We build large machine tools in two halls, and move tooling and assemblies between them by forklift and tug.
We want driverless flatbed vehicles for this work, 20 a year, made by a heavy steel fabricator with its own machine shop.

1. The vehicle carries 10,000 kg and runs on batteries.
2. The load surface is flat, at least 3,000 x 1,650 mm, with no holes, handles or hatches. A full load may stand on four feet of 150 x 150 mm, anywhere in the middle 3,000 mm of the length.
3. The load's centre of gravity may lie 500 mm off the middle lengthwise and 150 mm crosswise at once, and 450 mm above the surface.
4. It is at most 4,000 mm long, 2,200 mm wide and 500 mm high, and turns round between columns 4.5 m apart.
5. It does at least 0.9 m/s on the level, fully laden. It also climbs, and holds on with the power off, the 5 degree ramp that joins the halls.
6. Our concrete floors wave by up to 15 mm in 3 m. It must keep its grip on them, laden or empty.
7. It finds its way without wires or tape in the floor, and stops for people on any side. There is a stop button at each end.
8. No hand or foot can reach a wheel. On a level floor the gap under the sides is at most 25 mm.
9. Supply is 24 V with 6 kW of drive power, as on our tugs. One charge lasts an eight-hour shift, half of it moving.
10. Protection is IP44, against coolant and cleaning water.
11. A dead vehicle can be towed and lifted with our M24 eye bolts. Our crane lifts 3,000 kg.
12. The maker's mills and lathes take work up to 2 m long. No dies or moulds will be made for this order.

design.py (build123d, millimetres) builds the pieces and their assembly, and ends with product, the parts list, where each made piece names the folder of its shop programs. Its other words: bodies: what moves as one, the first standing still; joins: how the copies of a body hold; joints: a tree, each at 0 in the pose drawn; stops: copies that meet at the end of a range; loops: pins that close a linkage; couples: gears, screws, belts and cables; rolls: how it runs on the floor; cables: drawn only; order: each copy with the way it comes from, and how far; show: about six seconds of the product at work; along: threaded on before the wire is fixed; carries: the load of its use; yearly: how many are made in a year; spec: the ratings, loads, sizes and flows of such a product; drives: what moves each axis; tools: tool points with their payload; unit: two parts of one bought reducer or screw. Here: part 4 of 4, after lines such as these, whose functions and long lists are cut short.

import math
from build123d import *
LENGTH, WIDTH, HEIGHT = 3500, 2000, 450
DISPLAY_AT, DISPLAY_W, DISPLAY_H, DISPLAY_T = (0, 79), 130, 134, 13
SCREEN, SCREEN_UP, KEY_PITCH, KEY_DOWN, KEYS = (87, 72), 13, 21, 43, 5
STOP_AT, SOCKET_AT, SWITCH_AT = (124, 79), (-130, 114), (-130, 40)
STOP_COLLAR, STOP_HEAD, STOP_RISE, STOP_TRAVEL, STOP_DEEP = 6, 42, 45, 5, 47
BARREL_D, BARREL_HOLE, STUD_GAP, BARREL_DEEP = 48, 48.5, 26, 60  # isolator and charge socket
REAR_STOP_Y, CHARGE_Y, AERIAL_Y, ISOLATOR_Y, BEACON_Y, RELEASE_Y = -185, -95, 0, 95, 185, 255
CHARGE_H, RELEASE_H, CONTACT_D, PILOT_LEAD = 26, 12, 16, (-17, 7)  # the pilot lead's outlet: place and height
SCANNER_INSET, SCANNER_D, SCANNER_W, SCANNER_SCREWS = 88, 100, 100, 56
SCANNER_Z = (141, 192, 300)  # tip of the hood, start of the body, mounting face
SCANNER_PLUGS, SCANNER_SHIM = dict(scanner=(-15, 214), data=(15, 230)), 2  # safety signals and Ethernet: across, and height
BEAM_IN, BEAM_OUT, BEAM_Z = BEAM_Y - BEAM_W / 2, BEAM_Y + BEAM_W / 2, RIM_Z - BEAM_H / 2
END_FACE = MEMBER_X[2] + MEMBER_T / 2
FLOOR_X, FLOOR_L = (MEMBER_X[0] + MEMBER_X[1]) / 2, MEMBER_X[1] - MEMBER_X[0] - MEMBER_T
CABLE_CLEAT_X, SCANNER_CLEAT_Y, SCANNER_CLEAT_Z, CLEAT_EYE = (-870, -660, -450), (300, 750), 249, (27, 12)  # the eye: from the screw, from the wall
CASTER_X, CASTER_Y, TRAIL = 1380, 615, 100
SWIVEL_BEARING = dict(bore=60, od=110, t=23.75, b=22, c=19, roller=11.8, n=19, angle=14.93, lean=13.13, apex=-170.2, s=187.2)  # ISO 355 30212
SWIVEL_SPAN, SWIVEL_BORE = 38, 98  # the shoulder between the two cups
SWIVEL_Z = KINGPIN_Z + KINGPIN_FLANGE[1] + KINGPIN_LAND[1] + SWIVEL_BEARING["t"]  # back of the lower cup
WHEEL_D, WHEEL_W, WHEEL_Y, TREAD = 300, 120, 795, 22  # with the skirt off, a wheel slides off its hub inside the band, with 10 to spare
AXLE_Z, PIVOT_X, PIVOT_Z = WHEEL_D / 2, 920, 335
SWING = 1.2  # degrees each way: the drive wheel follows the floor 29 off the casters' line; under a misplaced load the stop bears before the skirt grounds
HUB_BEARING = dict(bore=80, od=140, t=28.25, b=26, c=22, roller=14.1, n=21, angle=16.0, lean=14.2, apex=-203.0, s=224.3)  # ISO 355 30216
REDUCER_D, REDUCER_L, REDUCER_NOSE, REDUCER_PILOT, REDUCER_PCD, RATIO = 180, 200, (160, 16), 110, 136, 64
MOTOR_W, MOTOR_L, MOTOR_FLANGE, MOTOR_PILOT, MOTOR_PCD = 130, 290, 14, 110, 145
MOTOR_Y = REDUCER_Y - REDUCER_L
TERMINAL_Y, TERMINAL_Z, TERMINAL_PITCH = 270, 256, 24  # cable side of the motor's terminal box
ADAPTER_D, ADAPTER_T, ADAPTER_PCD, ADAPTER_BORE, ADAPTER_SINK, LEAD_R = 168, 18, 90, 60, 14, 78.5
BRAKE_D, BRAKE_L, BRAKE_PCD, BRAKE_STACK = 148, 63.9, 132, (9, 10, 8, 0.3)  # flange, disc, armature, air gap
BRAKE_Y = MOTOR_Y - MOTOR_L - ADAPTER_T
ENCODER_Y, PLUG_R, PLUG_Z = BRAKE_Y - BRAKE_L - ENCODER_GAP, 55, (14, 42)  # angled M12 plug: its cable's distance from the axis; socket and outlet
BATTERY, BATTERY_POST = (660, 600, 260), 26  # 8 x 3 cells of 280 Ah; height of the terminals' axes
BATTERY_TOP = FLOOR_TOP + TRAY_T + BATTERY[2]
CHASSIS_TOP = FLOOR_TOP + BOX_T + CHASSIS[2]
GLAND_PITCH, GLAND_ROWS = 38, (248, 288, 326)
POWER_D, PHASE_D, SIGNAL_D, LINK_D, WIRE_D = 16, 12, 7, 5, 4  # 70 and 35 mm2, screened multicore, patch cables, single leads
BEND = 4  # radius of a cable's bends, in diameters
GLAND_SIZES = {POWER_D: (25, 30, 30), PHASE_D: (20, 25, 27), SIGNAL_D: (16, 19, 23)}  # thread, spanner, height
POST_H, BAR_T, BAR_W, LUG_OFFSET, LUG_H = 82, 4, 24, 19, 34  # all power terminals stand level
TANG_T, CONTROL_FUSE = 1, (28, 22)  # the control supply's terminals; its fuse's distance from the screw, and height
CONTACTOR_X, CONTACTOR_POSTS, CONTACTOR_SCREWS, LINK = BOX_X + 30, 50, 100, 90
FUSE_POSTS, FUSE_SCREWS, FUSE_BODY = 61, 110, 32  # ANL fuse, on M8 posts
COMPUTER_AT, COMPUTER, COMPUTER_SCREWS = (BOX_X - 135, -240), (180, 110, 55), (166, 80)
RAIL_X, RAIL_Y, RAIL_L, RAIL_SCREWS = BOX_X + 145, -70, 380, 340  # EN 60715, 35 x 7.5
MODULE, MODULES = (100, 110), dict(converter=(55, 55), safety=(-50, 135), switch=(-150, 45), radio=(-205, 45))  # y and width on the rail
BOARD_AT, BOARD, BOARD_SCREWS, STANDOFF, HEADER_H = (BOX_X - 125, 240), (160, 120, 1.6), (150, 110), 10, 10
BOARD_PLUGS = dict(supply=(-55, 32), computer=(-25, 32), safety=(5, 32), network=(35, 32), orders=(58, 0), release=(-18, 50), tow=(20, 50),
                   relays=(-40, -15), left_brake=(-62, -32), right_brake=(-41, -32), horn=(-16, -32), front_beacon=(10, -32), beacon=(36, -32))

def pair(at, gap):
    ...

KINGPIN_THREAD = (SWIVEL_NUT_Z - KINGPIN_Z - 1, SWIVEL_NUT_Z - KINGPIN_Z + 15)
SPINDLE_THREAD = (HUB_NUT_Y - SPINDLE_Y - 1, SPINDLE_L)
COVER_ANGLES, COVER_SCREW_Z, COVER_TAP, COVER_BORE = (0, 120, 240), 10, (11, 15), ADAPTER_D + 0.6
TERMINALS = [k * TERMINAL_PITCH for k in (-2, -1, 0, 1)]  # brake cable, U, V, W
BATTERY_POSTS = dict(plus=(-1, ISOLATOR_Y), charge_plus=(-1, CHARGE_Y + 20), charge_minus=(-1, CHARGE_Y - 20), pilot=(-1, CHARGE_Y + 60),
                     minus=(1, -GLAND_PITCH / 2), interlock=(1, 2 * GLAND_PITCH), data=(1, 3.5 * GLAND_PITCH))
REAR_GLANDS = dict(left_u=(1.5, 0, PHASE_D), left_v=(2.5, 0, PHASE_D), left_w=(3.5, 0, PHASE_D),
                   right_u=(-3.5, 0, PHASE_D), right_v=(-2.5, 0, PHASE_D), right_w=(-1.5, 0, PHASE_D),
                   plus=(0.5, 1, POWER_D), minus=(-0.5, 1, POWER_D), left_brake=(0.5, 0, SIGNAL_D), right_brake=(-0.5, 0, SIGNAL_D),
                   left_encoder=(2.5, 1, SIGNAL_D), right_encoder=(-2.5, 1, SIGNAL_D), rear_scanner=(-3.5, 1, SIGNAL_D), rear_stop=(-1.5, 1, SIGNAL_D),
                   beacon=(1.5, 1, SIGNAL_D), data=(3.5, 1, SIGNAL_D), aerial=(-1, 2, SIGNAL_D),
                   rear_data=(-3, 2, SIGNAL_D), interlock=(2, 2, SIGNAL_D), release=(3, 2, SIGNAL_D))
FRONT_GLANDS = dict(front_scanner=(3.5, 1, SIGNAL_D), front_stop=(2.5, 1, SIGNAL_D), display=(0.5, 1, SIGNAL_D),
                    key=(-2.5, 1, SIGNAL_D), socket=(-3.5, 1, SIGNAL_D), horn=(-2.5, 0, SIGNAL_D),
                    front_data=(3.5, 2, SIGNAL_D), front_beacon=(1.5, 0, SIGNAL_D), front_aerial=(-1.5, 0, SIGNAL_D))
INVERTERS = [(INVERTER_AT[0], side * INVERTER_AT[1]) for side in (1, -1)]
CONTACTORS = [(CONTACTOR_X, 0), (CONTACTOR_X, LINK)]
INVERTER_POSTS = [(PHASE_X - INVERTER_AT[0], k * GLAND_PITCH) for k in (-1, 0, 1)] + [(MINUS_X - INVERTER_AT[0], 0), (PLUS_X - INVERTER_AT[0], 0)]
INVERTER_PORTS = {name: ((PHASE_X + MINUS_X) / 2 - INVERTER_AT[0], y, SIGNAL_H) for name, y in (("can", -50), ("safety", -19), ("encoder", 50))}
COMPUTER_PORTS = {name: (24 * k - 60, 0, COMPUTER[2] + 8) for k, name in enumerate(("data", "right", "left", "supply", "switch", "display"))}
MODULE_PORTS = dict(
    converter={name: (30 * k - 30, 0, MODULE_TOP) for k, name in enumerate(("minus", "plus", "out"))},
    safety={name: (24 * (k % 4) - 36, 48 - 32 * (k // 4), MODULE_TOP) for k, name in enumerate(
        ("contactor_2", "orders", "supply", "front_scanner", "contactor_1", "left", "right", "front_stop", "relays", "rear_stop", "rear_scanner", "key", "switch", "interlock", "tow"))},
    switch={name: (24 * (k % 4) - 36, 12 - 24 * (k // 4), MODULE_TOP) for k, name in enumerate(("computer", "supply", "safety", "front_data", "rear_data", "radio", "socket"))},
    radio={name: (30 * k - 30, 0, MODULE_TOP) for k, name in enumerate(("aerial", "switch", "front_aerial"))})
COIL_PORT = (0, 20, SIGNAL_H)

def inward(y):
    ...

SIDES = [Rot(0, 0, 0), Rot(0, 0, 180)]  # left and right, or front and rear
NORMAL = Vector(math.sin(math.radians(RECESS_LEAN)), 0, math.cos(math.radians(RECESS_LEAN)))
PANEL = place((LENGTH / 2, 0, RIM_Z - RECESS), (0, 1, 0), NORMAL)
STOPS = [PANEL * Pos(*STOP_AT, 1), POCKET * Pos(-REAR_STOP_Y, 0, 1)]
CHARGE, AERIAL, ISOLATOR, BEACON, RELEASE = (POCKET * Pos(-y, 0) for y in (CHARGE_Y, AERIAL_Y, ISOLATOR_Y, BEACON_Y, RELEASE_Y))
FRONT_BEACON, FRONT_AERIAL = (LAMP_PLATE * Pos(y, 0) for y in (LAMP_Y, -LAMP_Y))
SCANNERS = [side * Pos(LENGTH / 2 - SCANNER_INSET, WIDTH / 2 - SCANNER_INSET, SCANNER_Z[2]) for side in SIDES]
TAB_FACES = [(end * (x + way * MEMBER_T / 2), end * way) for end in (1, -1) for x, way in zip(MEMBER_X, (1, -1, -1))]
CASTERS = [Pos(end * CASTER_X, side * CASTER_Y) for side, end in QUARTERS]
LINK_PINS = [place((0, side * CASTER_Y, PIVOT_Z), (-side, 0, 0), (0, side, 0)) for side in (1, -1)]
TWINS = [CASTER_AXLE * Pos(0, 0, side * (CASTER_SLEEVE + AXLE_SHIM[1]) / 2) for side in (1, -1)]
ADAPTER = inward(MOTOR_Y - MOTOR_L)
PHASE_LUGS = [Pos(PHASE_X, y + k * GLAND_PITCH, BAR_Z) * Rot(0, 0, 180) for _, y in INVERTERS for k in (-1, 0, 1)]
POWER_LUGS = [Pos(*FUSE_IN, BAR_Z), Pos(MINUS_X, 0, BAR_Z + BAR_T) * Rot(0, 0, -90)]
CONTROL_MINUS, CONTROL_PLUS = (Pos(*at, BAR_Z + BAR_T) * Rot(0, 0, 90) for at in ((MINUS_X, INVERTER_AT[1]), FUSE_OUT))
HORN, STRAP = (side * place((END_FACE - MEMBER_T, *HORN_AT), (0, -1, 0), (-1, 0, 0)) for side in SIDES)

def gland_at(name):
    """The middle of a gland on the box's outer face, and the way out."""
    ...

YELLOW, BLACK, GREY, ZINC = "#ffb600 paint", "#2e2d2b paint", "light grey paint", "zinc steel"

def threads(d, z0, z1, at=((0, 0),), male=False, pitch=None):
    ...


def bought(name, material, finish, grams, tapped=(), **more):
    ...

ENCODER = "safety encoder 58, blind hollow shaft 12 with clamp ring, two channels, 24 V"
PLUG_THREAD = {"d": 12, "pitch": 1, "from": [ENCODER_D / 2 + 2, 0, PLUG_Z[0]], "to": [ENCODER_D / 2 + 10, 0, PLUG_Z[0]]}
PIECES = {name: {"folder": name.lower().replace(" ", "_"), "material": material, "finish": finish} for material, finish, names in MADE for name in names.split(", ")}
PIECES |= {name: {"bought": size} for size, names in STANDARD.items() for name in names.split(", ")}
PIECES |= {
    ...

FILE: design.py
    "Encoder body": bought(ENCODER, "aluminium", "blue paint", 260, [{"male": True, **PLUG_THREAD}]),
    "Encoder plug": bought("angled plug M12, 12 poles, screened, IP67", "PA6", "black plastic", 20, [{"male": False, **PLUG_THREAD}]),
    "Encoder hub": bought(ENCODER, "stainless steel", "ground steel", 50),
    "Grommet": bought("slit rubber grommet for a 22 mm hole, 22 x 7, 1.5 mm panel", "rubber", "black rubber", 3, flexible=True),
    "Battery": bought("lithium iron phosphate battery 25.6 V 840 Ah, 600 A, with protection, fuse and thermistors, "
                      "and a charge port with its own 200 A fuse, contactor and pilot, IP65", "cells in a steel case", "#2f7d4a paint", 185000),
    "Inverter": bought("traction inverter 24 V, 175 A, 375 A peak, CAN, safe torque off, precharge", "aluminium", "dark grey paint", 1900,
                       threads(8, POST_H, POST_H - 18, INVERTER_POSTS)),
    "Contactor": bought("DC contactor 400 A, coil 24 V 12 W with suppressor, mirror contact", "PA6 and copper", "black plastic", 900,
                        threads(8, POST_H, POST_H - 18, pair((0, 0), CONTACTOR_POSTS))),
    "Fuse holder": bought("ANL fuse holder 500 A", "PA6-GF30", "black plastic", 260, threads(8, POST_H - 2, POST_H - 20, pair((0, 0), FUSE_POSTS))),
    "Main fuse": bought("ANL strip fuse 300 A, 80 V", "copper and ceramic", "white plastic", 70),
    "Control fuse": bought("terminal fuse 20 A, 58 V, in a holder for an M8 stud", "PA6 and copper", "black plastic", 25),
    "Insulator": bought("busbar insulator M8, 82 high", "polyester", "red plastic", 130, threads(8, 0, -10, male=True) + threads(8, POST_H, POST_H - 18)),
    "Motor lug": bought("cable lug 35 mm2, M8, 90 degrees", "copper", "tin", 22),
    "Power lug": bought("cable lug 70 mm2, M8, 90 degrees", "copper", "tin", 42),
    "Control lug": bought("cable lug 2.5 mm2, M8, 90 degrees", "copper", "tin", 5),
    "Navigation computer": bought("fanless navigation computer 24 V 30 W, CAN and Ethernet", "aluminium", "dark grey paint", 1300),
    "Mounting rail": bought("DIN rail 35 x 7.5, EN 60715, 380 long", ZINC, ZINC, 135),
    "Converter": bought("isolated DC converter 24 V to 24 V, 300 W, with a decoupling diode in its output, rail mount", "aluminium", "aluminium", 750),
    "Safety controller": bought("safety controller 24 V 10 W with speed monitor and monitored force-guided relay outputs, rail mount", "PC", "yellow plastic", 650),
    "Network switch": bought("Ethernet switch, 8 ports with PoE, 24 V 4 W, rail mount", "aluminium", "blue paint", 350),
    "Radio": bought("WLAN client for two aerials, PoE 24 V 6 W, rail mount", "aluminium", "grey paint", 380),
    "Standoff": bought("brass board spacer M3, 10 high, with stud", "brass", "brass", 2, threads(3, 0, -6, male=True) + threads(3, STANDOFF, STANDOFF - 6)),
}
GLAND_KINDS = {"Power": POWER_D, "Motor": PHASE_D, "Signal": SIGNAL_D}
for kind, cable_d in GLAND_KINDS.items():
    size = GLAND_SIZES[cable_d][0]
    PIECES[f"{kind} gland"] = bought(f"cable gland M{size} x 1.5, nylon, IP68", "PA6", "light grey plastic", size - 6, threads(size, 0, -9, male=True, pitch=1.5))
    PIECES[f"{kind} gland nut"] = bought(f"gland lock nut M{size}x1.5, nylon", "PA6", "light grey plastic", 2, threads(size, 0, 6, pitch=1.5))
PIECES["Kingpin"]["threads"] = threads(SWIVEL_BEARING["bore"], *KINGPIN_THREAD, male=True, pitch=2)
PIECES["Spindle"]["threads"] = threads(HUB_BEARING["bore"], *SPINDLE_THREAD, male=True, pitch=2)


# Bodies, joins and joints

def lot(name, count, k=0):
    """The k-th run of so many copies."""
    return [f"{name}-{k * count + i + 1}" for i in range(count)]


def one(names, k=0):
    """The k-th copy of each of these pieces."""
    return [f"{name}-{k + 1}" for name in names.split(", ")]


def joined(how, these, those):
    return [[a, b, how] for a in these for b in those]


def paired(how, these, those):
    return [[a, b, how] for a, b in zip(these, those)]


def point(place, x=0, y=0, z=0):
    return (place * Pos(x, y, z)).position


def turned(k, x, y, z):
    """A point or direction of the left side or the front, for either side or end."""
    return point(SIDES[k], x, y, z)


HANDS = ("left", "right")
CASTER_NAMES = ("front left", "rear left", "front right", "rear right")
ROCKER_NAMES = ("left rocker", "left idler", "right idler", "right rocker")
TUBES, FLOORS = ("Arm tube-1", "Idler tube-1", "Idler tube-2", "Arm tube-2"), ("Box floor-1", "Battery floor-1")
BODIES, JOINS, JOINTS = {"frame": []}, [], []

for k, hand in enumerate(HANDS):
    BODIES[f"{hand} rocker"] = (
        one("Arm tube, Wheel plate, Inner plate, Link pin, Spindle, Reducer case, Motor O-ring, Motor housing, Motor stator", k)
        + one("Brake adapter, Brake body, Encoder body, Encoder plug, Brake cover, Grommet, Hub spacer, Hub shim, Hub nut", k)
        + one("Arm cap, Pin keeper", 4 + k) + lot("Keeper screw", 2, 4 + k)
        + [c for name, n in (("Plate brace", 2), ("Motor bearing outer ring", 2), ("Hub bearing inner ring", 2), ("Spindle screw", 8), ("Reducer screw", 8),
                             ("Motor screw", 4), ("Adapter screw", 4), ("Encoder spacer", 3), ("Brake screw", 3), ("Cover screw", 3)) for c in lot(name, n, k)])
    BODIES[f"{hand} idler"] = one("Idler tube, Idler cap, Link tongue", k)
    BODIES[f"{hand} link"] = one("Link block", k)
    BODIES[f"{hand} wheel"] = (one("Hub, Hub seal, Drive sleeve, Sleeve cap, Drive wheel centre, Drive tyre, Reducer output", k)
                               + lot("Hub bearing outer ring", 2, k) + lot("Sleeve screw", 12, k) + lot("Wheel screw", 8, k))
    BODIES[f"{hand} rotor"] = one("Motor rotor, Reducer input, Brake rotor, Encoder hub", k) + lot("Motor bearing inner ring", 2, k)
    JOINTS += [{"name": f"{hand} rocker", "type": "hinge", "on": "frame", "moves": f"{hand} rocker",
                "at": turned(k, PIVOT_X, CASTER_Y, PIVOT_Z), "axis": turned(k, 0, 1, 0), "range": [-SWING, SWING]},
               {"name": f"{hand} idler", "type": "hinge", "on": "frame", "moves": f"{hand} idler", "at": turned(k, -PIVOT_X, CASTER_Y, PIVOT_Z), "axis": turned(k, 0, -1, 0)},
               {"name": f"{hand} link", "type": "slide", "on": f"{hand} idler", "moves": f"{hand} link", "at": point(LINK_PINS[k]), "axis": turned(k, 1, 0, 0)},
               {"name": f"{hand} wheel", "type": "hinge", "on": f"{hand} rocker", "moves": f"{hand} wheel", "at": turned(k, 0, WHEEL_Y, AXLE_Z), "axis": [0, 1, 0]},
               {"name": f"{hand} rotor", "type": "hinge", "on": f"{hand} rocker", "moves": f"{hand} rotor", "at": turned(k, 0, MOTOR_Y - MOTOR_L / 2, AXLE_Z), "axis": [0, 1, 0]}]
    # MAG fillet welds throughout; the shell's and skirt's butt seams are ground flush
    JOINS += joined("weld", one("Main beam", k), lot("Centre member", 2) + lot("Caster member", 2) + lot("End member", 2) + lot("Side outrigger", 2, k)
                    + lot("Cradle floor", 2, k) + lot("Rocker stop", 2, k) + lot("Lifting socket", 2, k) + lot("Deck cleat", 2, k)
                    + ["Deck bearer-1", f"Beam cap-{k + 1}", f"Beam cap-{4 - k}", f"Tow socket-{k + 1}", f"Tow socket-{4 - k}"])
    JOINS += joined("weld", one("End member", k), lot("End outrigger", 2, k) + lot("Slot post", 2, k))
    JOINS += joined("weld", [FLOORS[k]], one("Centre member, Caster member", k))
    JOINS += paired("snap", lot("Edge guard", 3, k), one("Centre member, Caster member, End member", k))
    JOINS += joined("weld", one("Side band", k), lot("Shell tab", 6, 1 - k))
    JOINS += joined("weld", one("Skirt side", k), lot("Skirt tab", 6, k) + lot("Skirt end", 2) + one("Side liner", 1 - k))
    JOINS += joined("weld", one("Skirt end", k), one("End pan, Scanner ledge", k) + one("Corner ledge", 1 - k))
    JOINS += joined("weld", one("Wheel plate, Inner plate", k), one("Arm tube", k) + lot("Plate brace", 2, k))
    JOINS += joined("weld", one("Arm tube", k), one("Arm cap", 4 + k) + one("Plate brace", 2 * k))
    JOINS += joined("weld", one("Idler cap", k), one("Idler tube, Link tongue", k))
    JOINS += joined("weld", one("Idler tube", k), one("Link tongue", k))  # four plug welds
    JOINS += joined("press", one("Hub", k), lot("Hub bearing outer ring", 2, k) + one("Hub seal", k))
    JOINS += joined("press", one("Drive sleeve", k), one("Sleeve cap", k)) + joined("snap", one("Brake cover", k), one("Grommet", k))
    # the reducer's and the brake's hubs are pushed on over keys
    JOINS += joined("press", one("Motor rotor", k), one("Reducer input, Brake rotor", k)) + joined("clamp", one("Motor rotor", k), one("Encoder hub", k))
    JOINS += joined("glue", one("Battery strap", k), lot("Battery cushion", 4, k + 1))

for k, name in enumerate(CASTER_NAMES):
    BODIES[ROCKER_NAMES[k]] += (one("Arm cap, Pivot boss, Caster pad, Swivel housing, Swivel nipple, Swivel seal, Swivel cap", k) + lot("Caster screw", 4, k)
                                + lot("Pivot doubler", 2, k) + lot("Pivot bush", 2, k) + lot("Caster gusset", 2, k) + lot("Swivel bearing outer ring", 2, k))
    BODIES[f"{name} fork"] = (one("Kingpin, Swivel spacer, Swivel shim, Swivel nut, Fork crown, Caster axle, Axle shim, Axle washer, Axle nut", k) + lot("Kingpin screw", 6, k)
                              + lot("Fork cheek", 2, k) + lot("Fork shim", 2, k) + lot("Swivel bearing inner ring", 2, k) + lot("Caster wheel bearings", 2, k))
    JOINTS.append({"name": f"{name} swivel", "type": "hinge", "on": ROCKER_NAMES[k], "moves": f"{name} fork", "at": point(CASTERS[k], z=SWIVEL_Z + SWIVEL_SPAN / 2), "axis": [0, 0, 1]})
    for i, twin in enumerate("ab"):
        BODIES[f"{name} wheel {twin}"] = one("Caster wheel centre, Caster tyre", 2 * k + i)
        JOINTS.append({"name": f"{name} wheel {twin}", "type": "hinge", "on": f"{name} fork", "moves": f"{name} wheel {twin}",
                       "at": point(CASTERS[k] * TWINS[i]), "axis": [0, 1, 0]})
    JOINS += joined("weld", one("Bay tie", k), one("Caster member, End member", k % 2))
    walls = one("Side outrigger", k) + one("Caster member", k % 2)
    JOINS += joined("weld", walls + one("Cradle floor", k), lot("Pivot lug", 2, k))  # the lugs are welded in line on a mandrel, and so are a fork's cheeks
    JOINS += joined("weld", walls, one("Cradle floor", k)) + joined("weld", one("Side outrigger", k), [FLOORS[k % 2]])
    JOINS += joined("weld", one("Caster guard", k), one("Slot post, End outrigger", k))
    JOINS += joined("weld", [TUBES[k]], one("Arm cap, Pivot boss", k) + lot("Caster gusset", 2, k))
    JOINS += joined("weld", [TUBES[k]] + one("Pivot boss", k), lot("Pivot doubler", 2, k))
    JOINS += joined("weld", one("Caster pad", k), one("Arm cap", k) + lot("Caster gusset", 2, k))
    JOINS += joined("press", one("Pivot boss", k), lot("Pivot bush", 2, k))
    JOINS += joined("weld", one("Fork crown", k), lot("Fork cheek", 2, k))
    JOINS += joined("press", one("Swivel housing", k), lot("Swivel bearing outer ring", 2, k) + one("Swivel seal, Swivel cap", k))

for k, (side, end) in enumerate(((1, 0), (1, 1), (0, 1), (0, 0))):  # the corners, and the bands that meet there
    JOINS += joined("weld", one("Corner wall, Corner cap", k), one("Side band", side) + [("Front band-1", "Rear band-1")[end]])
    JOINS += joined("weld", one("Corner wall", k), one("Corner cap", k))

JOINS += joined("weld", ["Deck-1"], lot("Long deck rib", 4) + lot("Short deck rib", 2) + lot("Side deck rib", 4) + lot("Deck peg", 4))
# The deck lies on the frame by its own weight, its pegs in the cleats; four lifting magnets on a spreader beam take it off for service
JOINS += joined("rests", ["Deck-1"], lot("Main beam", 2) + lot("Centre member", 2) + lot("Caster member", 2) + lot("End member", 2) + ["Deck bearer-1"]
                + lot("Side outrigger", 4) + lot("End outrigger", 4) + lot("Bay tie", 4))
JOINS += joined("weld", ["Battery floor-1"], lot("Battery nut", 4)) + joined("weld", ["Box floor-1"], lot("Chassis nut", 4))
JOINS += joined("glue", ["Battery tray-1"], lot("Battery cushion", 4))
JOINS += joined("press", ["Charge socket-1"], lot("Terminal boot", 2)) + joined("press", ["Isolator-1"], lot("Terminal boot", 2, 1))
JOINS += [["Front band-1", "Control recess-1", "weld"], ["Rear band-1", "Rear pocket-1", "weld"]] + joined("weld", ["Lamp plate-1"], lot("Slot post", 2))
JOINS += paired("press", one("Service socket, Charge socket, Release socket"), one("Socket cap, Charge cap, Release cap"))  # each cap hangs on a hinge or strap too, and is drawn shut
JOINS += joined("weld", ["Box body-1"], one("Box front wall, Box rear wall")) + joined("press", ["Box body-1"], lot("Clinch nut", 4))
JOINS += joined("press", ["Box rear wall-1"], lot("Clinch nut", 2, 2)) + joined("press", ["Box front wall-1"], lot("Clinch nut", 2, 3))
JOINS += joined("snap", ["Mounting rail-1"], one("Converter, Safety controller, Network switch, Radio"))

BODIES |= {"front stop": ["Stop head-1"], "rear stop": ["Stop head-2"], "key": ["Key lock-1"], "isolator": ["Isolator knob-1"]}
JOINTS += [{"name": name, "type": "slide", "on": "frame", "moves": name, "at": point(stop), "axis": way, "range": [0, STOP_TRAVEL]}
           for name, stop, way in zip(("front stop", "rear stop"), STOPS, (-NORMAL, [1, 0, 0]))]
JOINTS += [{"name": "key", "type": "hinge", "on": "frame", "moves": "key", "at": point(PANEL, *SWITCH_AT), "axis": NORMAL, "range": [-90, 0]},
           {"name": "isolator", "type": "hinge", "on": "frame", "moves": "isolator", "at": point(ISOLATOR), "axis": [-1, 0, 0], "range": [0, 90]}]


# Order of assembly

ABOVE, BELOW = [0, 0, 1], [0, 0, -1]


def put(copies, way=None, travel=100):
    return {"put": copies, "from": way, "travel": travel} if way else {"put": copies}


def built(name, steps, way, travel):
    return [{"group": name, "steps": steps}, put([f"@{name}"], way, travel)]


def tab_steps(kind):
    """The ring hangs on its started screws while it is levelled; then the gaps are shimmed, and the screws drawn up."""
    faces = {x: [k * 6 + i + 1 for k in (0, 1) for i, (_, way) in enumerate(TAB_FACES) if way * (1 - 2 * k) == x] for x in (1, -1)}
    return ([put([f"{kind} {name}-{n}" for n in numbers], [x, 0, 0], 35) for name in ("washer", "screw") for x, numbers in faces.items()]
            + [put(lot(f"{kind} shim", 6, k), turned(k, 0, -1, 0), 50) for k in (0, 1)])


def frame_steps():
    return [
        put(lot("Centre member", 2) + lot("Caster member", 2) + lot("End member", 2)),
        put(lot("Main beam", 2), ABOVE, 220),
        *[put(lot("Beam cap", 2, k), turned(k, 1, 0, 0), 20) for k in (0, 1)],
        put(["Deck bearer-1"], ABOVE, 110),
        put(one("Battery floor, Box floor"), BELOW, 90),
        *[put(lot("Side outrigger", 2, k) + lot("Rocker stop", 2, k), turned(k, 0, 1, 0), 120) for k in (0, 1)],
        put(lot("Cradle floor", 4), BELOW, 220),
        put(lot("Battery nut", 4) + lot("Chassis nut", 4), BELOW, 20),
        put(lot("Pivot lug", 8), ABOVE, 210),
        put(lot("Bay tie", 4), ABOVE, 100),
        *[put(lot("End outrigger", 2, k), turned(k, 1, 0, 0), 120) for k in (0, 1)],
        put(lot("Slot post", 4), BELOW, 200),
        put(["Lamp plate-1"], [1, 0, 0], 60),
        put(lot("Caster guard", 4), BELOW, 200),
        put(lot("Deck cleat", 4) + lot("Lifting socket", 4) + lot("Tow socket", 4), ABOVE, 140),
        *[put(lot("Edge guard", 3, k), turned(k, 1, 0, 0), 30) for k in (0, 1)],
    ]


def caster_steps(k):
    fork = [
        put(one("Fork crown", k)),
        put(lot("Fork cheek", 2, k), BELOW, 30),
        put(one("Kingpin", k), ABOVE, 30),
        put(lot("Kingpin screw", 6, k), BELOW, 50),
        *[put(one("Caster wheel bearings, Caster wheel centre, Caster tyre", 2 * k + i), BELOW, 220) for i in (0, 1)],
        put(one("Axle shim", k) + lot("Fork shim", 2, k), BELOW, 130),
        put(one("Caster axle", k), [0, -1, 0], 290),
        put(one("Axle washer", k), [0, 1, 0], 40),
        put(one("Axle nut", k), [0, 1, 0], 40),
    ]
    caster = [
        put(one("Swivel housing", k)),
        put(one("Swivel bearing outer ring, Swivel bearing inner ring", 2 * k), BELOW, 50),
        put(one("Swivel seal", k), BELOW, 20),
        put(one("Swivel spacer", k), ABOVE, 100),
        put(one("Swivel shim", k), ABOVE, 70),
        put(one("Swivel bearing outer ring, Swivel bearing inner ring", 2 * k + 1), ABOVE, 70),
        *built(f"{CASTER_NAMES[k]} fork", fork, BELOW, 130),
        put(one("Swivel nut", k), ABOVE, 40),
        put(one("Swivel cap", k), ABOVE, 20),
    ]
    return [*built(f"{CASTER_NAMES[k]} caster", caster, BELOW, 380), put(lot("Caster screw", 4, k), ABOVE, 60), put(one("Swivel nipple", k), turned(k % 2, 1, 0, 0), 20)]


def tube_steps(k):
    """What all four rockers share."""
    out, back, on = turned(k // 2, 0, 1, 0), turned(k // 2, 0, -1, 0), turned(k % 2, 1, 0, 0)
    return [
        put([TUBES[k]]),
        put(one("Pivot boss", k), out, 180),
        put(one("Pivot doubler", 2 * k), back, 20),
        put(one("Pivot doubler", 2 * k + 1), out, 20),
        put(one("Arm cap", k), on, 20),
        put(one("Caster pad", k), on, 20),
        put(lot("Caster gusset", 2, k), ABOVE, 150),
        put(one("Pivot bush", 2 * k), back, 50),
        put(one("Pivot bush", 2 * k + 1), out, 50),
    ]


def rocker_steps(k):
    out, back, ahead, astern = turned(k, 0, 1, 0), turned(k, 0, -1, 0), turned(k, 1, 0, 0), turned(k, -1, 0, 0)
    hub = [
        put(one("Hub", k)),
        put(one("Hub bearing outer ring, Hub bearing inner ring", 2 * k), back, 60),
        put(one("Hub seal", k), back, 20),
        put(one("Hub spacer", k), out, 100),
        put(one("Hub shim", k), out, 70),
        put(one("Hub bearing outer ring, Hub bearing inner ring", 2 * k + 1), out, 70),
    ]
    rocker = [
        *tube_steps(3 * k),
        put(one("Arm cap", 4 + k), astern, 20),
        put(lot("Plate brace", 2, k)[:1], BELOW, 20),
        put(one("Wheel plate", k), out, 20),
        put(one("Inner plate", k), back, 20),
        put(lot("Plate brace", 2, k)[1:], astern, 30),
        put(one("Spindle", k), out, 30),
        put(lot("Spindle screw", 8, k), out, 50),
        put(one("Reducer case, Reducer output, Reducer input", k), back, 270),
        put(lot("Reducer screw", 8, k), out, 60),
        put(one("Motor O-ring", k), back, 20),
        *built(f"{HANDS[k]} hub", hub, out, 130),
        put(one("Hub nut", k), out, 40),
        put(one("Drive sleeve", k), out, 170),
        put(lot("Sleeve screw", 12, k), out, 40),
        put(one("Sleeve cap", k), out, 20),
        put(one("Drive wheel centre, Drive tyre", k), out, 135),
        put(lot("Wheel screw", 8, k), out, 70),
    ]
    tongue = [put(one("Link tongue", k)), put(one("Idler cap", k), astern, 140)]
    idler = [*tube_steps(1 + k), *built(f"{HANDS[k]} tongue", tongue, ahead, 130), put(one("Link block", k), ahead, 100)]
    keepers = (2 * k, 2 * k + 1, 4 + k)
    return [
        *built(f"{HANDS[k]} rocker", rocker, ABOVE, 450),
        *built(f"{HANDS[k]} idler", idler, ABOVE, 200),
        put(lot("Pivot shim", 4, k), ABOVE, 140),
        put(lot("Pivot pin", 2, k) + one("Link pin", k), out, 260),
        put([f"Pin keeper-{n + 1}" for n in keepers], ABOVE, 30),
        put([c for n in keepers for c in lot("Keeper screw", 2, n)], out, 30),
    ]


def motor_steps(k):
    """Both sides go up step by step together, which leaves a straight driver the most room between them."""
    back, down = turned(k, 0, -1, 0), [0, 0, -300]
    return [
        [{"put": one("Motor housing, Motor stator, Motor rotor", k) + lot("Motor bearing outer ring", 2, k) + lot("Motor bearing inner ring", 2, k), "path": [back * 60, down]}],
        [put(lot("Motor screw", 4, k), back, 430)],
        [put(one("Brake adapter", k), back, 120)],
        [put(lot("Adapter screw", 4, k), back, 130)],
        [put(one("Brake body, Brake rotor", k), back, 100)],
        [put(lot("Encoder spacer", 3, k), back, 20)],
        [put(one("Encoder body, Encoder hub", k), back, 40)],
        [put(lot("Brake screw", 3, k), back, 95)],
        [put(one("Encoder plug", k), turned(k, -1, 0, 0), 20)],
        [{"group": f"{HANDS[k]} cover", "steps": [put(one("Brake cover", k)), put(one("Grommet", k), back, 10)]}, {"put": [f"@{HANDS[k]} cover"], "path": [back * 135, down]}],
        [put([screw], point(SIDES[k] * ADAPTER * Rot(0, 0, a), 1) - point(SIDES[k] * ADAPTER), 15) for screw, a in zip(lot("Cover screw", 3, k), COVER_ANGLES)],
    ]


def gland_steps():
    steps = []
    for kind, d in GLAND_KINDS.items():
        names = [name for name, gland in (REAR_GLANDS | FRONT_GLANDS).items() if gland[2] == d]
        for end in (-1, 1):
            if here := [i + 1 for i, name in enumerate(names) if gland_at(name)[1].X == end]:
                steps += [put([f"{kind} gland-{n}" for n in here], [end, 0, 0], 20), put([f"{kind} gland nut-{n}" for n in here], [-end, 0, 0], 20)]
    return steps


def box_steps():
    chassis = [
        put(["Chassis plate-1"]),
        put(lot("Inverter", 2) + lot("Contactor", 2) + one("Fuse holder, Navigation computer, Mounting rail"), ABOVE, 30),
        put(lot("Mounting screw", 14) + lot("Computer screw", 4) + lot("Rail screw", 2) + lot("Standoff", 4) + ["Insulator-1"], ABOVE, 100),
        put(one("Converter, Safety controller, Network switch, Radio, Main fuse, Interface board"), ABOVE, 100),
        put(lot("Board screw", 4) + lot("Link bar", 2) + lot("Motor lug", 6) + one("Minus bar, Plus bar"), ABOVE, 130),
        put(lot("Power lug", 2) + one("Control lug, Control fuse"), ABOVE, 50),
        put(lot("Terminal screw", 17), ABOVE, 50),
    ]
    box = [
        put(["Box body-1"]),
        put(["Box front wall-1"], [1, 0, 0], 20),
        put(["Box rear wall-1"], [-1, 0, 0], 20),
        put(lot("Clinch nut", 8), BELOW, 20),
        *built("chassis", chassis, ABOVE, 320),
        *gland_steps(),
    ]
    return [
        *built("electrical box", box, ABOVE, 410),
        put(lot("Chassis screw", 4), ABOVE, 40),
        put(["Box gasket-1"], ABOVE, 100),  # the lid comes off once more to lay the cables, just before the deck goes on
        put(lot("Lid spacer", 8), ABOVE, 20),
        put(["Box lid-1"], ABOVE, 120),
        put(lot("Lid screw", 8), ABOVE, 30),
        *built("tray", [put(["Battery tray-1"]), put(lot("Battery cushion", 4), ABOVE, 50)], ABOVE, 410),
        *[{"put": [f"{name}-{n}" for n in numbers], "path": [Vector(way) * 40, [0, 0, 220]]} for name in ("Cable cleat", "Cleat screw")
          for numbers, way in (((1, 2, 3), [0, -1, 0]), ((4, 5, 6), [0, 1, 0]), ((7, 8), [1, 0, 0]), ((9, 10), [-1, 0, 0]))],
        put(["Battery-1"], ABOVE, 410),
        *[step for k in (0, 1) for step in built(f"strap {k + 1}", [put(one("Battery strap", k)), put(lot("Battery cushion", 4, k + 1), [1, 0, 0], 50)], ABOVE, 410)],
        put(lot("Battery screw", 4), ABOVE, 40),
        put(one("Aerial, Beacon", 1), [1, 0, 0], 50),
        put(["Panel nut-8", "Panel nut-9"], [-1, 0, 0], 45),
        put(["Horn-1"], [-1, 0, 0], 20),
        put(["Antistatic strap-1"], [1, 0, 0], 20),
        put(["Strap screw-1"], [1, 0, 0], 20),
    ]

def scanner_steps(k):
    scanner = [put(one("Scanner body, Scanner hood", k)), put(lot("Scanner shim", 4, k), ABOVE, 10), put(one("Scanner bracket", k), ABOVE, 30), put(lot("Scanner screw", 4, k), ABOVE, 30)]
    return [*built(f"scanner {k + 1}", scanner, turned(k, 1, 0, 0), 250), put(lot("Bracket screw", 2, k), turned(k, 1, 0, 0), 30)]


def skin_steps():
    astern, ahead = [-1, 0, 0], [1, 0, 0]
    shell = [
        put(lot("Side band", 2) + one("Front band, Rear band")),
        put(lot("Corner wall", 4), BELOW, 250),
        put(lot("Corner cap", 4), ABOVE, 30),
        put(["Control recess-1"], NORMAL, 130),
        put(["Rear pocket-1"], ahead, 40),
        put(lot("Shell tab", 12), BELOW, 120),
        put(one("Display case, Display bezel, Display screen") + lot("Display key", KEYS), NORMAL, 130),
        put(lot("Display screw", 4), -NORMAL, 20),
        put(one("Legend plate, Key switch, Key lock, Service socket, Socket cap"), NORMAL, 130),
        put(one("Stop body, Stop head"), NORMAL, 100),
        put(lot("Panel nut", 3), -NORMAL, 45),
        put(["Stop contacts-1"], -NORMAL, 30),
        put(["Legend plate-2"] + one("Aerial, Beacon, Release socket, Release cap, Charge socket, Charge cap, Isolator, Isolator knob"), astern, 130),
        put(one("Stop body, Stop head", 1), astern, 80),
        put(lot("Panel nut", 7)[3:] + lot("Barrel nut", 2), ahead, 70),
        put(["Stop contacts-2"] + lot("Terminal boot", 4), ahead, 40),
    ]
    skirt = [
        put(lot("Skirt end", 2)),
        put(lot("Skirt side", 2), ABOVE, 130),
        put(lot("Skirt tab", 12), ABOVE, 100),
        put(lot("Side liner", 2), ABOVE, 30),
        put(lot("End pan", 2), BELOW, 30),
        put(lot("Corner ledge", 2) + lot("Scanner ledge", 2), ABOVE, 80),
    ]
    return [
        *built("shell", shell, ABOVE, 270), *tab_steps("Shell"),
        *built("skirt", skirt, BELOW, 220), *tab_steps("Skirt"),
        *built("deck", [put(["Deck-1"]), put(lot("Long deck rib", 4) + lot("Short deck rib", 2) + lot("Side deck rib", 4) + lot("Deck peg", 4), BELOW, 20)], ABOVE, 80),
    ]


ORDER = [*frame_steps(), *rocker_steps(0), *rocker_steps(1), *[step for k in range(4) for step in caster_steps(k)],
         *[step for left, right in zip(motor_steps(0), motor_steps(1)) for step in left + right], *box_steps(), *scanner_steps(0), *scanner_steps(1), *skin_steps()]


# Cables

SHEATH, RED, ORANGE, PATCH = "black rubber", "red rubber", "orange rubber", "grey rubber"


def cable(d, corners, finish=SHEATH, arm=None, on_arm=0):
    """Straight runs, bent at each corner; the first points may ride on a rocker."""
    points = [Vector(corner) for corner in corners]
    ways = [(b - a).normalized() for a, b in zip(points, points[1:])]
    through = [(points[0], ways[0])]
    for corner, a, b in zip(points[1:], ways, ways[1:]):
        if lead := round(BEND * d * math.tan(math.radians(a.get_angle(b)) / 2), 1):
            through += [(corner - a * lead, a), (corner + b * lead, b)]
    through.append((points[-1], ways[-1]))
    return {"d": d, "finish": finish, "through": [[arm if i < on_arm else "frame", at, way] for i, (at, way) in enumerate(through)]}


def at_z(p, z):
    return Vector(p.X, p.Y, z)


PORTS = {f"{hand} {name}": point(Pos(*at, CHASSIS_TOP), *port) for hand, at in zip(HANDS, INVERTERS) for name, port in INVERTER_PORTS.items()}
PORTS |= {f"computer {name}": point(Pos(*COMPUTER_AT, CHASSIS_TOP), *port) for name, port in COMPUTER_PORTS.items()}
PORTS |= {f"{unit} {name}": point(Pos(RAIL_X, MODULES[unit][0], CHASSIS_TOP), *port) for unit, ports in MODULE_PORTS.items() for name, port in ports.items()}
PORTS |= {f"coil {k + 1}": point(Pos(*at, CHASSIS_TOP), *COIL_PORT) for k, at in enumerate(CONTACTORS)}
PORTS |= {f"board {name}": point(Pos(*BOARD_AT, CHASSIS_TOP + STANDOFF + BOARD[2]), *at, HEADER_H) for name, at in BOARD_PLUGS.items()}
PORTS |= {"minus bar": point(CONTROL_MINUS, LUG_OFFSET, 0, CONTROL_FUSE[1]), "fuse": point(CONTROL_PLUS, CONTROL_FUSE[0], 0, CONTROL_FUSE[1])}

# In the box each cable crosses at a set height, which some share
ENTRIES = dict(left_encoder=("left encoder", 288), right_encoder=("right encoder", 288), left_brake=("board left_brake", 248), right_brake=("board right_brake", 248),
               data=("computer data", 260), beacon=("board beacon", 320), horn=("board horn", 256), aerial=("radio aerial", 326), display=("computer display", 296),
               front_scanner=("safety front_scanner", 288), rear_scanner=("safety rear_scanner", 288), front_stop=("safety front_stop", 288), rear_stop=("safety rear_stop", 268),
               key=("safety key", 288), socket=("switch socket", 288), front_data=("switch front_data", 312), rear_data=("switch rear_data", 304),
               interlock=("safety interlock", 332), release=("board release", 326), front_beacon=("board front_beacon", 258), front_aerial=("radio front_aerial", 238))
LINKS = [("fuse", "converter plus", 210), ("minus bar", "converter minus", 220), ("converter out", "board supply", 220),
         ("board computer", "computer supply", 310), ("board safety", "safety supply", 210), ("board network", "switch supply", 230),
         ("safety orders", "board orders", 230), ("safety relays", "board relays", 240), ("safety tow", "board tow", 270),
         ("safety contactor_1", "coil 1", 220), ("safety contactor_2", "coil 2", 210), ("safety left", "left safety", 210), ("safety right", "right safety", 210),
         ("computer left", "left can", 320), ("computer right", "right can", 200),
         ("computer switch", "switch computer", 210), ("safety switch", "switch safety", 220), ("switch radio", "radio switch", 210)]


def gland(name, out=0):
    at, way = gland_at(name)
    return at + way * out


def into_box(name):
    """From a gland to its socket."""
    port, z = PORTS[ENTRIES[name][0]], ENTRIES[name][1]
    inside = gland(name, -45)
    ramp = [] if z == inside.Z else [at_z(inside, z) + (at_z(port, z) - at_z(inside, z)).normalized() * (40 + abs(z - inside.Z) / 2)]
    return [inside, *ramp, at_z(port, z), port]


def to_lug(lug, z):
    barrel = point(lug, LUG_OFFSET, 0, LUG_H)
    return [at_z(barrel, z), barrel]


def post(name, out=0):
    """A battery socket's mouth."""
    end, y = BATTERY_POSTS[name]
    return Vector(-FLOOR_X + end * (BATTERY[0] / 2 - 20 + out), y, BATTERY_TOP + BATTERY_POST)


def stud(unit, side, out=0):
    return point(unit, 0, side * STUD_GAP / 2, -BARREL_DEEP - out)


def along_beam(side, up, y_in, name):
    """Round the battery, through the holders on a main beam, and on to a gland."""
    y, z, lane = side * (BEAM_IN - CLEAT_EYE[1]), BEAM_Z + CLEAT_EYE[0] + up, gland(name)
    rear, front = -FLOOR_X - BATTERY[0] / 2 - 5, -FLOOR_X + BATTERY[0] / 2 + 5
    return [(rear, y_in, z), (rear, y, z), (front, y, z), (front, lane.Y, z), (-230, lane.Y, z), (-60, lane.Y, lane.Z)]


def from_scanner(k, lane, kind):
    """From its plug, along the end member and into the window."""
    x, (y, z) = END_FACE + CLEAT_EYE[1], SCANNER_PLUGS[kind]
    plug, high = point(SCANNERS[0] * Rot(0, 0, 45), -SCANNER_W / 2 - 12, y, z - SCANNER_Z[2]), GLAND_ROWS[0] + z - SCANNER_PLUGS["scanner"][1]
    corners = [plug, (x, plug.Y - plug.X + x, z), (x, 265, z), (x + 22, 195, high), (x + 22, lane, high), (1440, lane, high)]
    return [turned(k, *corner) for corner in corners]


def from_lamp_plate(unit):
    back = point(unit, z=-40)
    return [back, back - Vector(35, 0, 0), at_z(back - Vector(35, 0, 0), GLAND_ROWS[0])]


def from_panel(u, v, deep, name, bend_x):
    """Down from the back of the panel, and across to its gland's lane."""
    back, lane = point(PANEL, u, v, -deep), gland(name)
    foot = back - NORMAL * ((back.Z - lane.Z) / NORMAL.Z)
    return [back, foot] + ([(foot.X - 25, foot.Y, lane.Z), (bend_x, lane.Y, lane.Z)] if foot.Y != lane.Y else []) + into_box(name)


def from_pocket(unit, deep, y, z):
    """From the back of the rear pocket to a lane through the end member."""
    back = point(unit, z=-deep)
    return [back, back + Vector(25, 0, 0), (-END_FACE - 20, y, z)]


def drive_cables(k):
    """They hang in a slack loop from the motor to the box's glands, and follow the rocker, 20 up and down."""
    hand, arm, side = HANDS[k], f"{HANDS[k]} rocker", 1 - 2 * k
    phases = []
    for i, name in enumerate("uvw"):
        x, lane = (i - 1) * TERMINAL_PITCH * side, gland(f"{hand}_{name}")
        corners = [(x, side * (TERMINAL_Y - 12), TERMINAL_Z), (x, lane.Y, TERMINAL_Z), (180, lane.Y, 215), (270, lane.Y, lane.Z)]
        phases.append(cable(PHASE_D, corners + to_lug(PHASE_LUGS[3 * k + i], lane.Z), ORANGE, arm, 3))
    x, lane, low = side * TERMINALS[0], gland(f"{hand}_brake"), AXLE_Z + 30
    brake = [(x, side * (TERMINAL_Y - 12), TERMINAL_Z), (x, side * (TERMINAL_Y - 45), TERMINAL_Z), (-side * 120, side * 150, low), (-side * 120, lane.Y, low),
             (190, lane.Y, low), (265, lane.Y, lane.Z)]
    coil, top = BRAKE_Y - sum(BRAKE_STACK) - 8, AXLE_Z + LEAD_R
    lead = [turned(k, 0, coil, top), turned(k, 0, TERMINAL_Y, top)]  # the brake's pair, and the thermistor's, which runs on to the encoder's plug
    plug, gap, lane = point(SIDES[k] * inward(ENCODER_Y), PLUG_R, 0, PLUG_Z[1]), side * GLAND_PITCH, gland(f"{hand}_encoder")
    encoder = [plug, (plug.X, gap, AXLE_Z), (200, gap, AXLE_Z), (200, gap, lane.Z - 16), (262, lane.Y, lane.Z - 16), (345, lane.Y, lane.Z)]
    return phases + [cable(SIGNAL_D, brake + into_box(f"{hand}_brake"), SHEATH, arm, 5), cable(WIRE_D, lead, SHEATH, arm, 2),
                     cable(SIGNAL_D, encoder + into_box(f"{hand}_encoder"), SHEATH, arm, 3)]


LANE_Z = BEAM_Z + CLEAT_EYE[0]
POWER_CABLES = [
    cable(POWER_D, [post("plus"), post("plus", 120), stud(ISOLATOR, -1, 400), stud(ISOLATOR, -1)], RED),
    cable(POWER_D, [stud(ISOLATOR, 1), stud(ISOLATOR, 1, 150), (-1300, ISOLATOR_Y, LANE_Z - 8), *along_beam(1, -8, ISOLATOR_Y, "plus"),
                    gland("plus", -230), *to_lug(POWER_LUGS[0], GLAND_ROWS[1])], RED),
    cable(POWER_D, [post("minus"), post("minus", 150), (-60, gland("minus").Y, GLAND_ROWS[1]), *to_lug(POWER_LUGS[1], GLAND_ROWS[1])]),
    cable(POWER_D, [stud(CHARGE, 1), stud(CHARGE, 1, 150), post("charge_plus", 250), post("charge_plus")], RED),
    cable(POWER_D, [stud(CHARGE, -1), stud(CHARGE, -1, 150), post("charge_minus", 250), post("charge_minus")]),
]
SIGNAL_RUNS = {
    "data": [post("data"), post("data", 150), (-60, gland("data").Y, GLAND_ROWS[1])],
    "interlock": [post("interlock"), post("interlock", 150), (-60, gland("interlock").Y, GLAND_ROWS[2])],
    "beacon": from_pocket(BEACON, 40, 135, LANE_Z + 4.5) + along_beam(1, 4.5, 135, "beacon"),
    "release": from_pocket(RELEASE, 40, 145, LANE_Z + 12.5) + along_beam(1, 12.5, 145, "release"),
    "aerial": from_pocket(AERIAL, 40, 0, LANE_Z + 12) + along_beam(-1, 12, 0, "aerial"),
    "rear_stop": from_pocket(STOPS[1], STOP_DEEP, -135, LANE_Z + 4) + along_beam(-1, 4, -135, "rear_stop"),
    **{f"rear_{kind}": from_scanner(1, 140, kind) + [(-1200, -140, LANE_Z + up)] + along_beam(-1, up, -140, f"rear_{kind}") for kind, up in (("scanner", -12), ("data", -4))},
    **{f"front_{kind}": from_scanner(0, gland(f"front_{kind}").Y, kind) + [gland(f"front_{kind}", 250)] for kind in SCANNER_PLUGS},
    "front_beacon": from_lamp_plate(FRONT_BEACON),
    "front_aerial": from_lamp_plate(FRONT_AERIAL),
    "horn": [point(HORN, 0, 55, 28), at_z(point(HORN, 0, 55, 28), GLAND_ROWS[0]), (point(HORN, z=28).X, gland("horn").Y, GLAND_ROWS[0])],
}
PANEL_RUNS = [from_panel(DISPLAY_AT[0] + GLAND_PITCH / 2, DISPLAY_AT[1] + 10, 32, "display", 1480), from_panel(*STOP_AT, STOP_DEEP - 1, "front_stop", 1480),
              from_panel(*SWITCH_AT, 40, "key", 1570), from_panel(*SOCKET_AT, 40, "socket", 1400)]
PILOT_END = point(CHARGE, PILOT_LEAD[0], 0, 15 - BARREL_DEEP - PILOT_LEAD[1])
PILOT_RUN = [PILOT_END, PILOT_END + Vector(80, 0, 0), post("pilot", 400), post("pilot")]
CABLES = (POWER_CABLES + drive_cables(0) + drive_cables(1)
          + [cable(SIGNAL_D, run + into_box(name)) for name, run in SIGNAL_RUNS.items()] + [cable(SIGNAL_D, run) for run in PANEL_RUNS + [PILOT_RUN]]
          + [cable(LINK_D, [PORTS[a], at_z(PORTS[a], z), at_z(PORTS[b], z), PORTS[b]], PATCH) for a, b, z in LINKS])

PAYLOAD = 10000
product = {
    "name": "Flatbed automated guided vehicle, 10,000 kg",
    "yearly": 20,
    "pieces": PIECES,
    "bodies": BODIES,
    "joins": JOINS,
    "joints": JOINTS,
    "stops": [{"joint": f"{hand} rocker", "at": at, "between": one("Link pin", k) + [stop]}
              for k, hand in enumerate(HANDS) for at, stop in zip((SWING, -SWING), lot("Rocker stop", 2, k))],
    "loops": [{"between": [f"{hand} link", f"{hand} rocker"], "at": point(LINK_PINS[k]), "axis": [0, 1, 0]} for k, hand in enumerate(HANDS)],
    "couples": [{"follows": f"{hand} rotor", "drive": f"{hand} wheel", "ratio": RATIO, "between": one("Reducer input, Reducer output", k), "unit": True}
                for k, hand in enumerate(HANDS)],
    # Laden, a wheel needs 370 N m to start on the level, 950 N m on 5 degrees (friction 0.35; 0.52 with the load at its side limit), and 1,400 N m
    # for a moment to swing the casters from rest (at friction 0.7; on any floor it has 1.5 times the grip that this takes, and still enough at the side limit).
    # Rated torque holds to 0.43 m/s, and the motor's 3 kW above that.
    # The nose overhangs a trailing caster by 470, so a change of grade of 2 degrees takes 16.4 of the skirt's 20, and tyres and rockers up to 3 more:
    # a steeper ramp is eased in such steps, a vehicle's length apart, or on a radius of 75 m. It takes no kerb or threshold.
    "drives": [{"joint": f"{hand} wheel", "by": one("Motor stator, Motor rotor", k), "rated": 990, "peak": 2100, "speed": 400, "brake": True} for k, hand in enumerate(HANDS)],
    "rolls": {"along": [1, 0, 0], "wheels": [[f"{hand} wheel", f"Drive tyre-{k + 1}"] for k, hand in enumerate(HANDS)]
              + [[f"{name} wheel {twin}", f"Caster tyre-{2 * k + i + 1}"] for k, name in enumerate(CASTER_NAMES) for i, twin in enumerate("ab")]},
    "tools": [{"on": "Deck-1", "at": [0, 0, HEIGHT], "payload_kg": PAYLOAD}],
    "carries": [{"on": ["Deck-1"], "newtons": 9.81 * PAYLOAD}],
    # Traction rail, 25.6 V from the battery, 250 A and 600 A peak, in 70 mm2: plus, isolator, 300 A fuse, contactors 1 and 2 in series, plus bar; minus bar, minus.
    #   Left and right motor: each from its inverter (175 A, 375 A peak) through U, V and W in 35 mm2.
    #   Left and right encoder, with the motor's thermistor: the encoder cable to its inverter, which hands the safe speed to the safety controller.
    # Charge rail, 29 V and 160 A from the charge socket, in 70 mm2 to the battery's charge port: its 200 A fuse, and its contactor, which only the plug's pilot pair closes.
    #   The socket is dead without a plug; with one, the interlock cable has the safety controller hold the drives off and the brakes on.
    # Control rail, 24 V and 12.5 A (9.7 A used) from the isolated converter, which is fed in 2.5 mm2 through the 20 A fuse ahead of the contactors;
    #   fused again and shared out on the interface board.
    #   Left and right brake (40 W each): through two monitored relay contacts of the safety controller, one in each pole, and each through its own cable;
    #     a 33 V suppressor across each coil lets it close fast. Only the release socket feeds the coils too.
    #   Release socket, to tow a dead vehicle with the isolator off: the lead has a 10 A fuse at its supply end, and its two-pole hold-to-run switch
    #     passes an outside 24 V over the board straight to both coils, past the safety controller's contacts. A diode in each pole of each coil keeps the two feeds apart,
    #     and the control rail stays dead. The lead's two-channel pilot link passes over the board to the safety controller, through the tow cable:
    #     if the isolator is still on, it keeps contactors and torque off.
    #   Horn (36 W), front and rear beacon (3 W each): the board's three transistor outputs, on the safety controller's orders, each through its own cable.
    #   Safety controller (10 W): feeds and reads both scanners (8 W each), both stop buttons (two channels each) and the key, each through its own cable;
    #     its relay outputs feed the two contactor coils (12 W each); its cable to each inverter carries safe torque off, and the logic supply (8 W)
    #     that precharges it. A stop is of category 1: the motors brake on a monitored ramp, and then torque, contactors and brakes drop.
    #   Navigation computer (30 W): CAN to both inverters, the battery and the display (3 W, fed through its cable); Ethernet to the switch.
    #   Network switch (4 W): Ethernet to both scanners, the safety controller and the service socket, and with power to the radio (6 W), with a coax to each aerial.
    "cables": CABLES,
    "order": ORDER,
    "show": [{"move": {"roll": 1500}, "seconds": 2.4},
             {"move": {"roll": 1300, **{f"{name} swivel": 180 for name in CASTER_NAMES}}, "seconds": 1.2},
             {"move": {"roll": 0}, "seconds": 2},
             {"move": {"front stop": STOP_TRAVEL}, "seconds": 0.4}],
    "spec": {"size": [LENGTH, WIDTH, HEIGHT], "grams": 2100000, "volts": 24, "watts": 6000, "ip": 44},
}
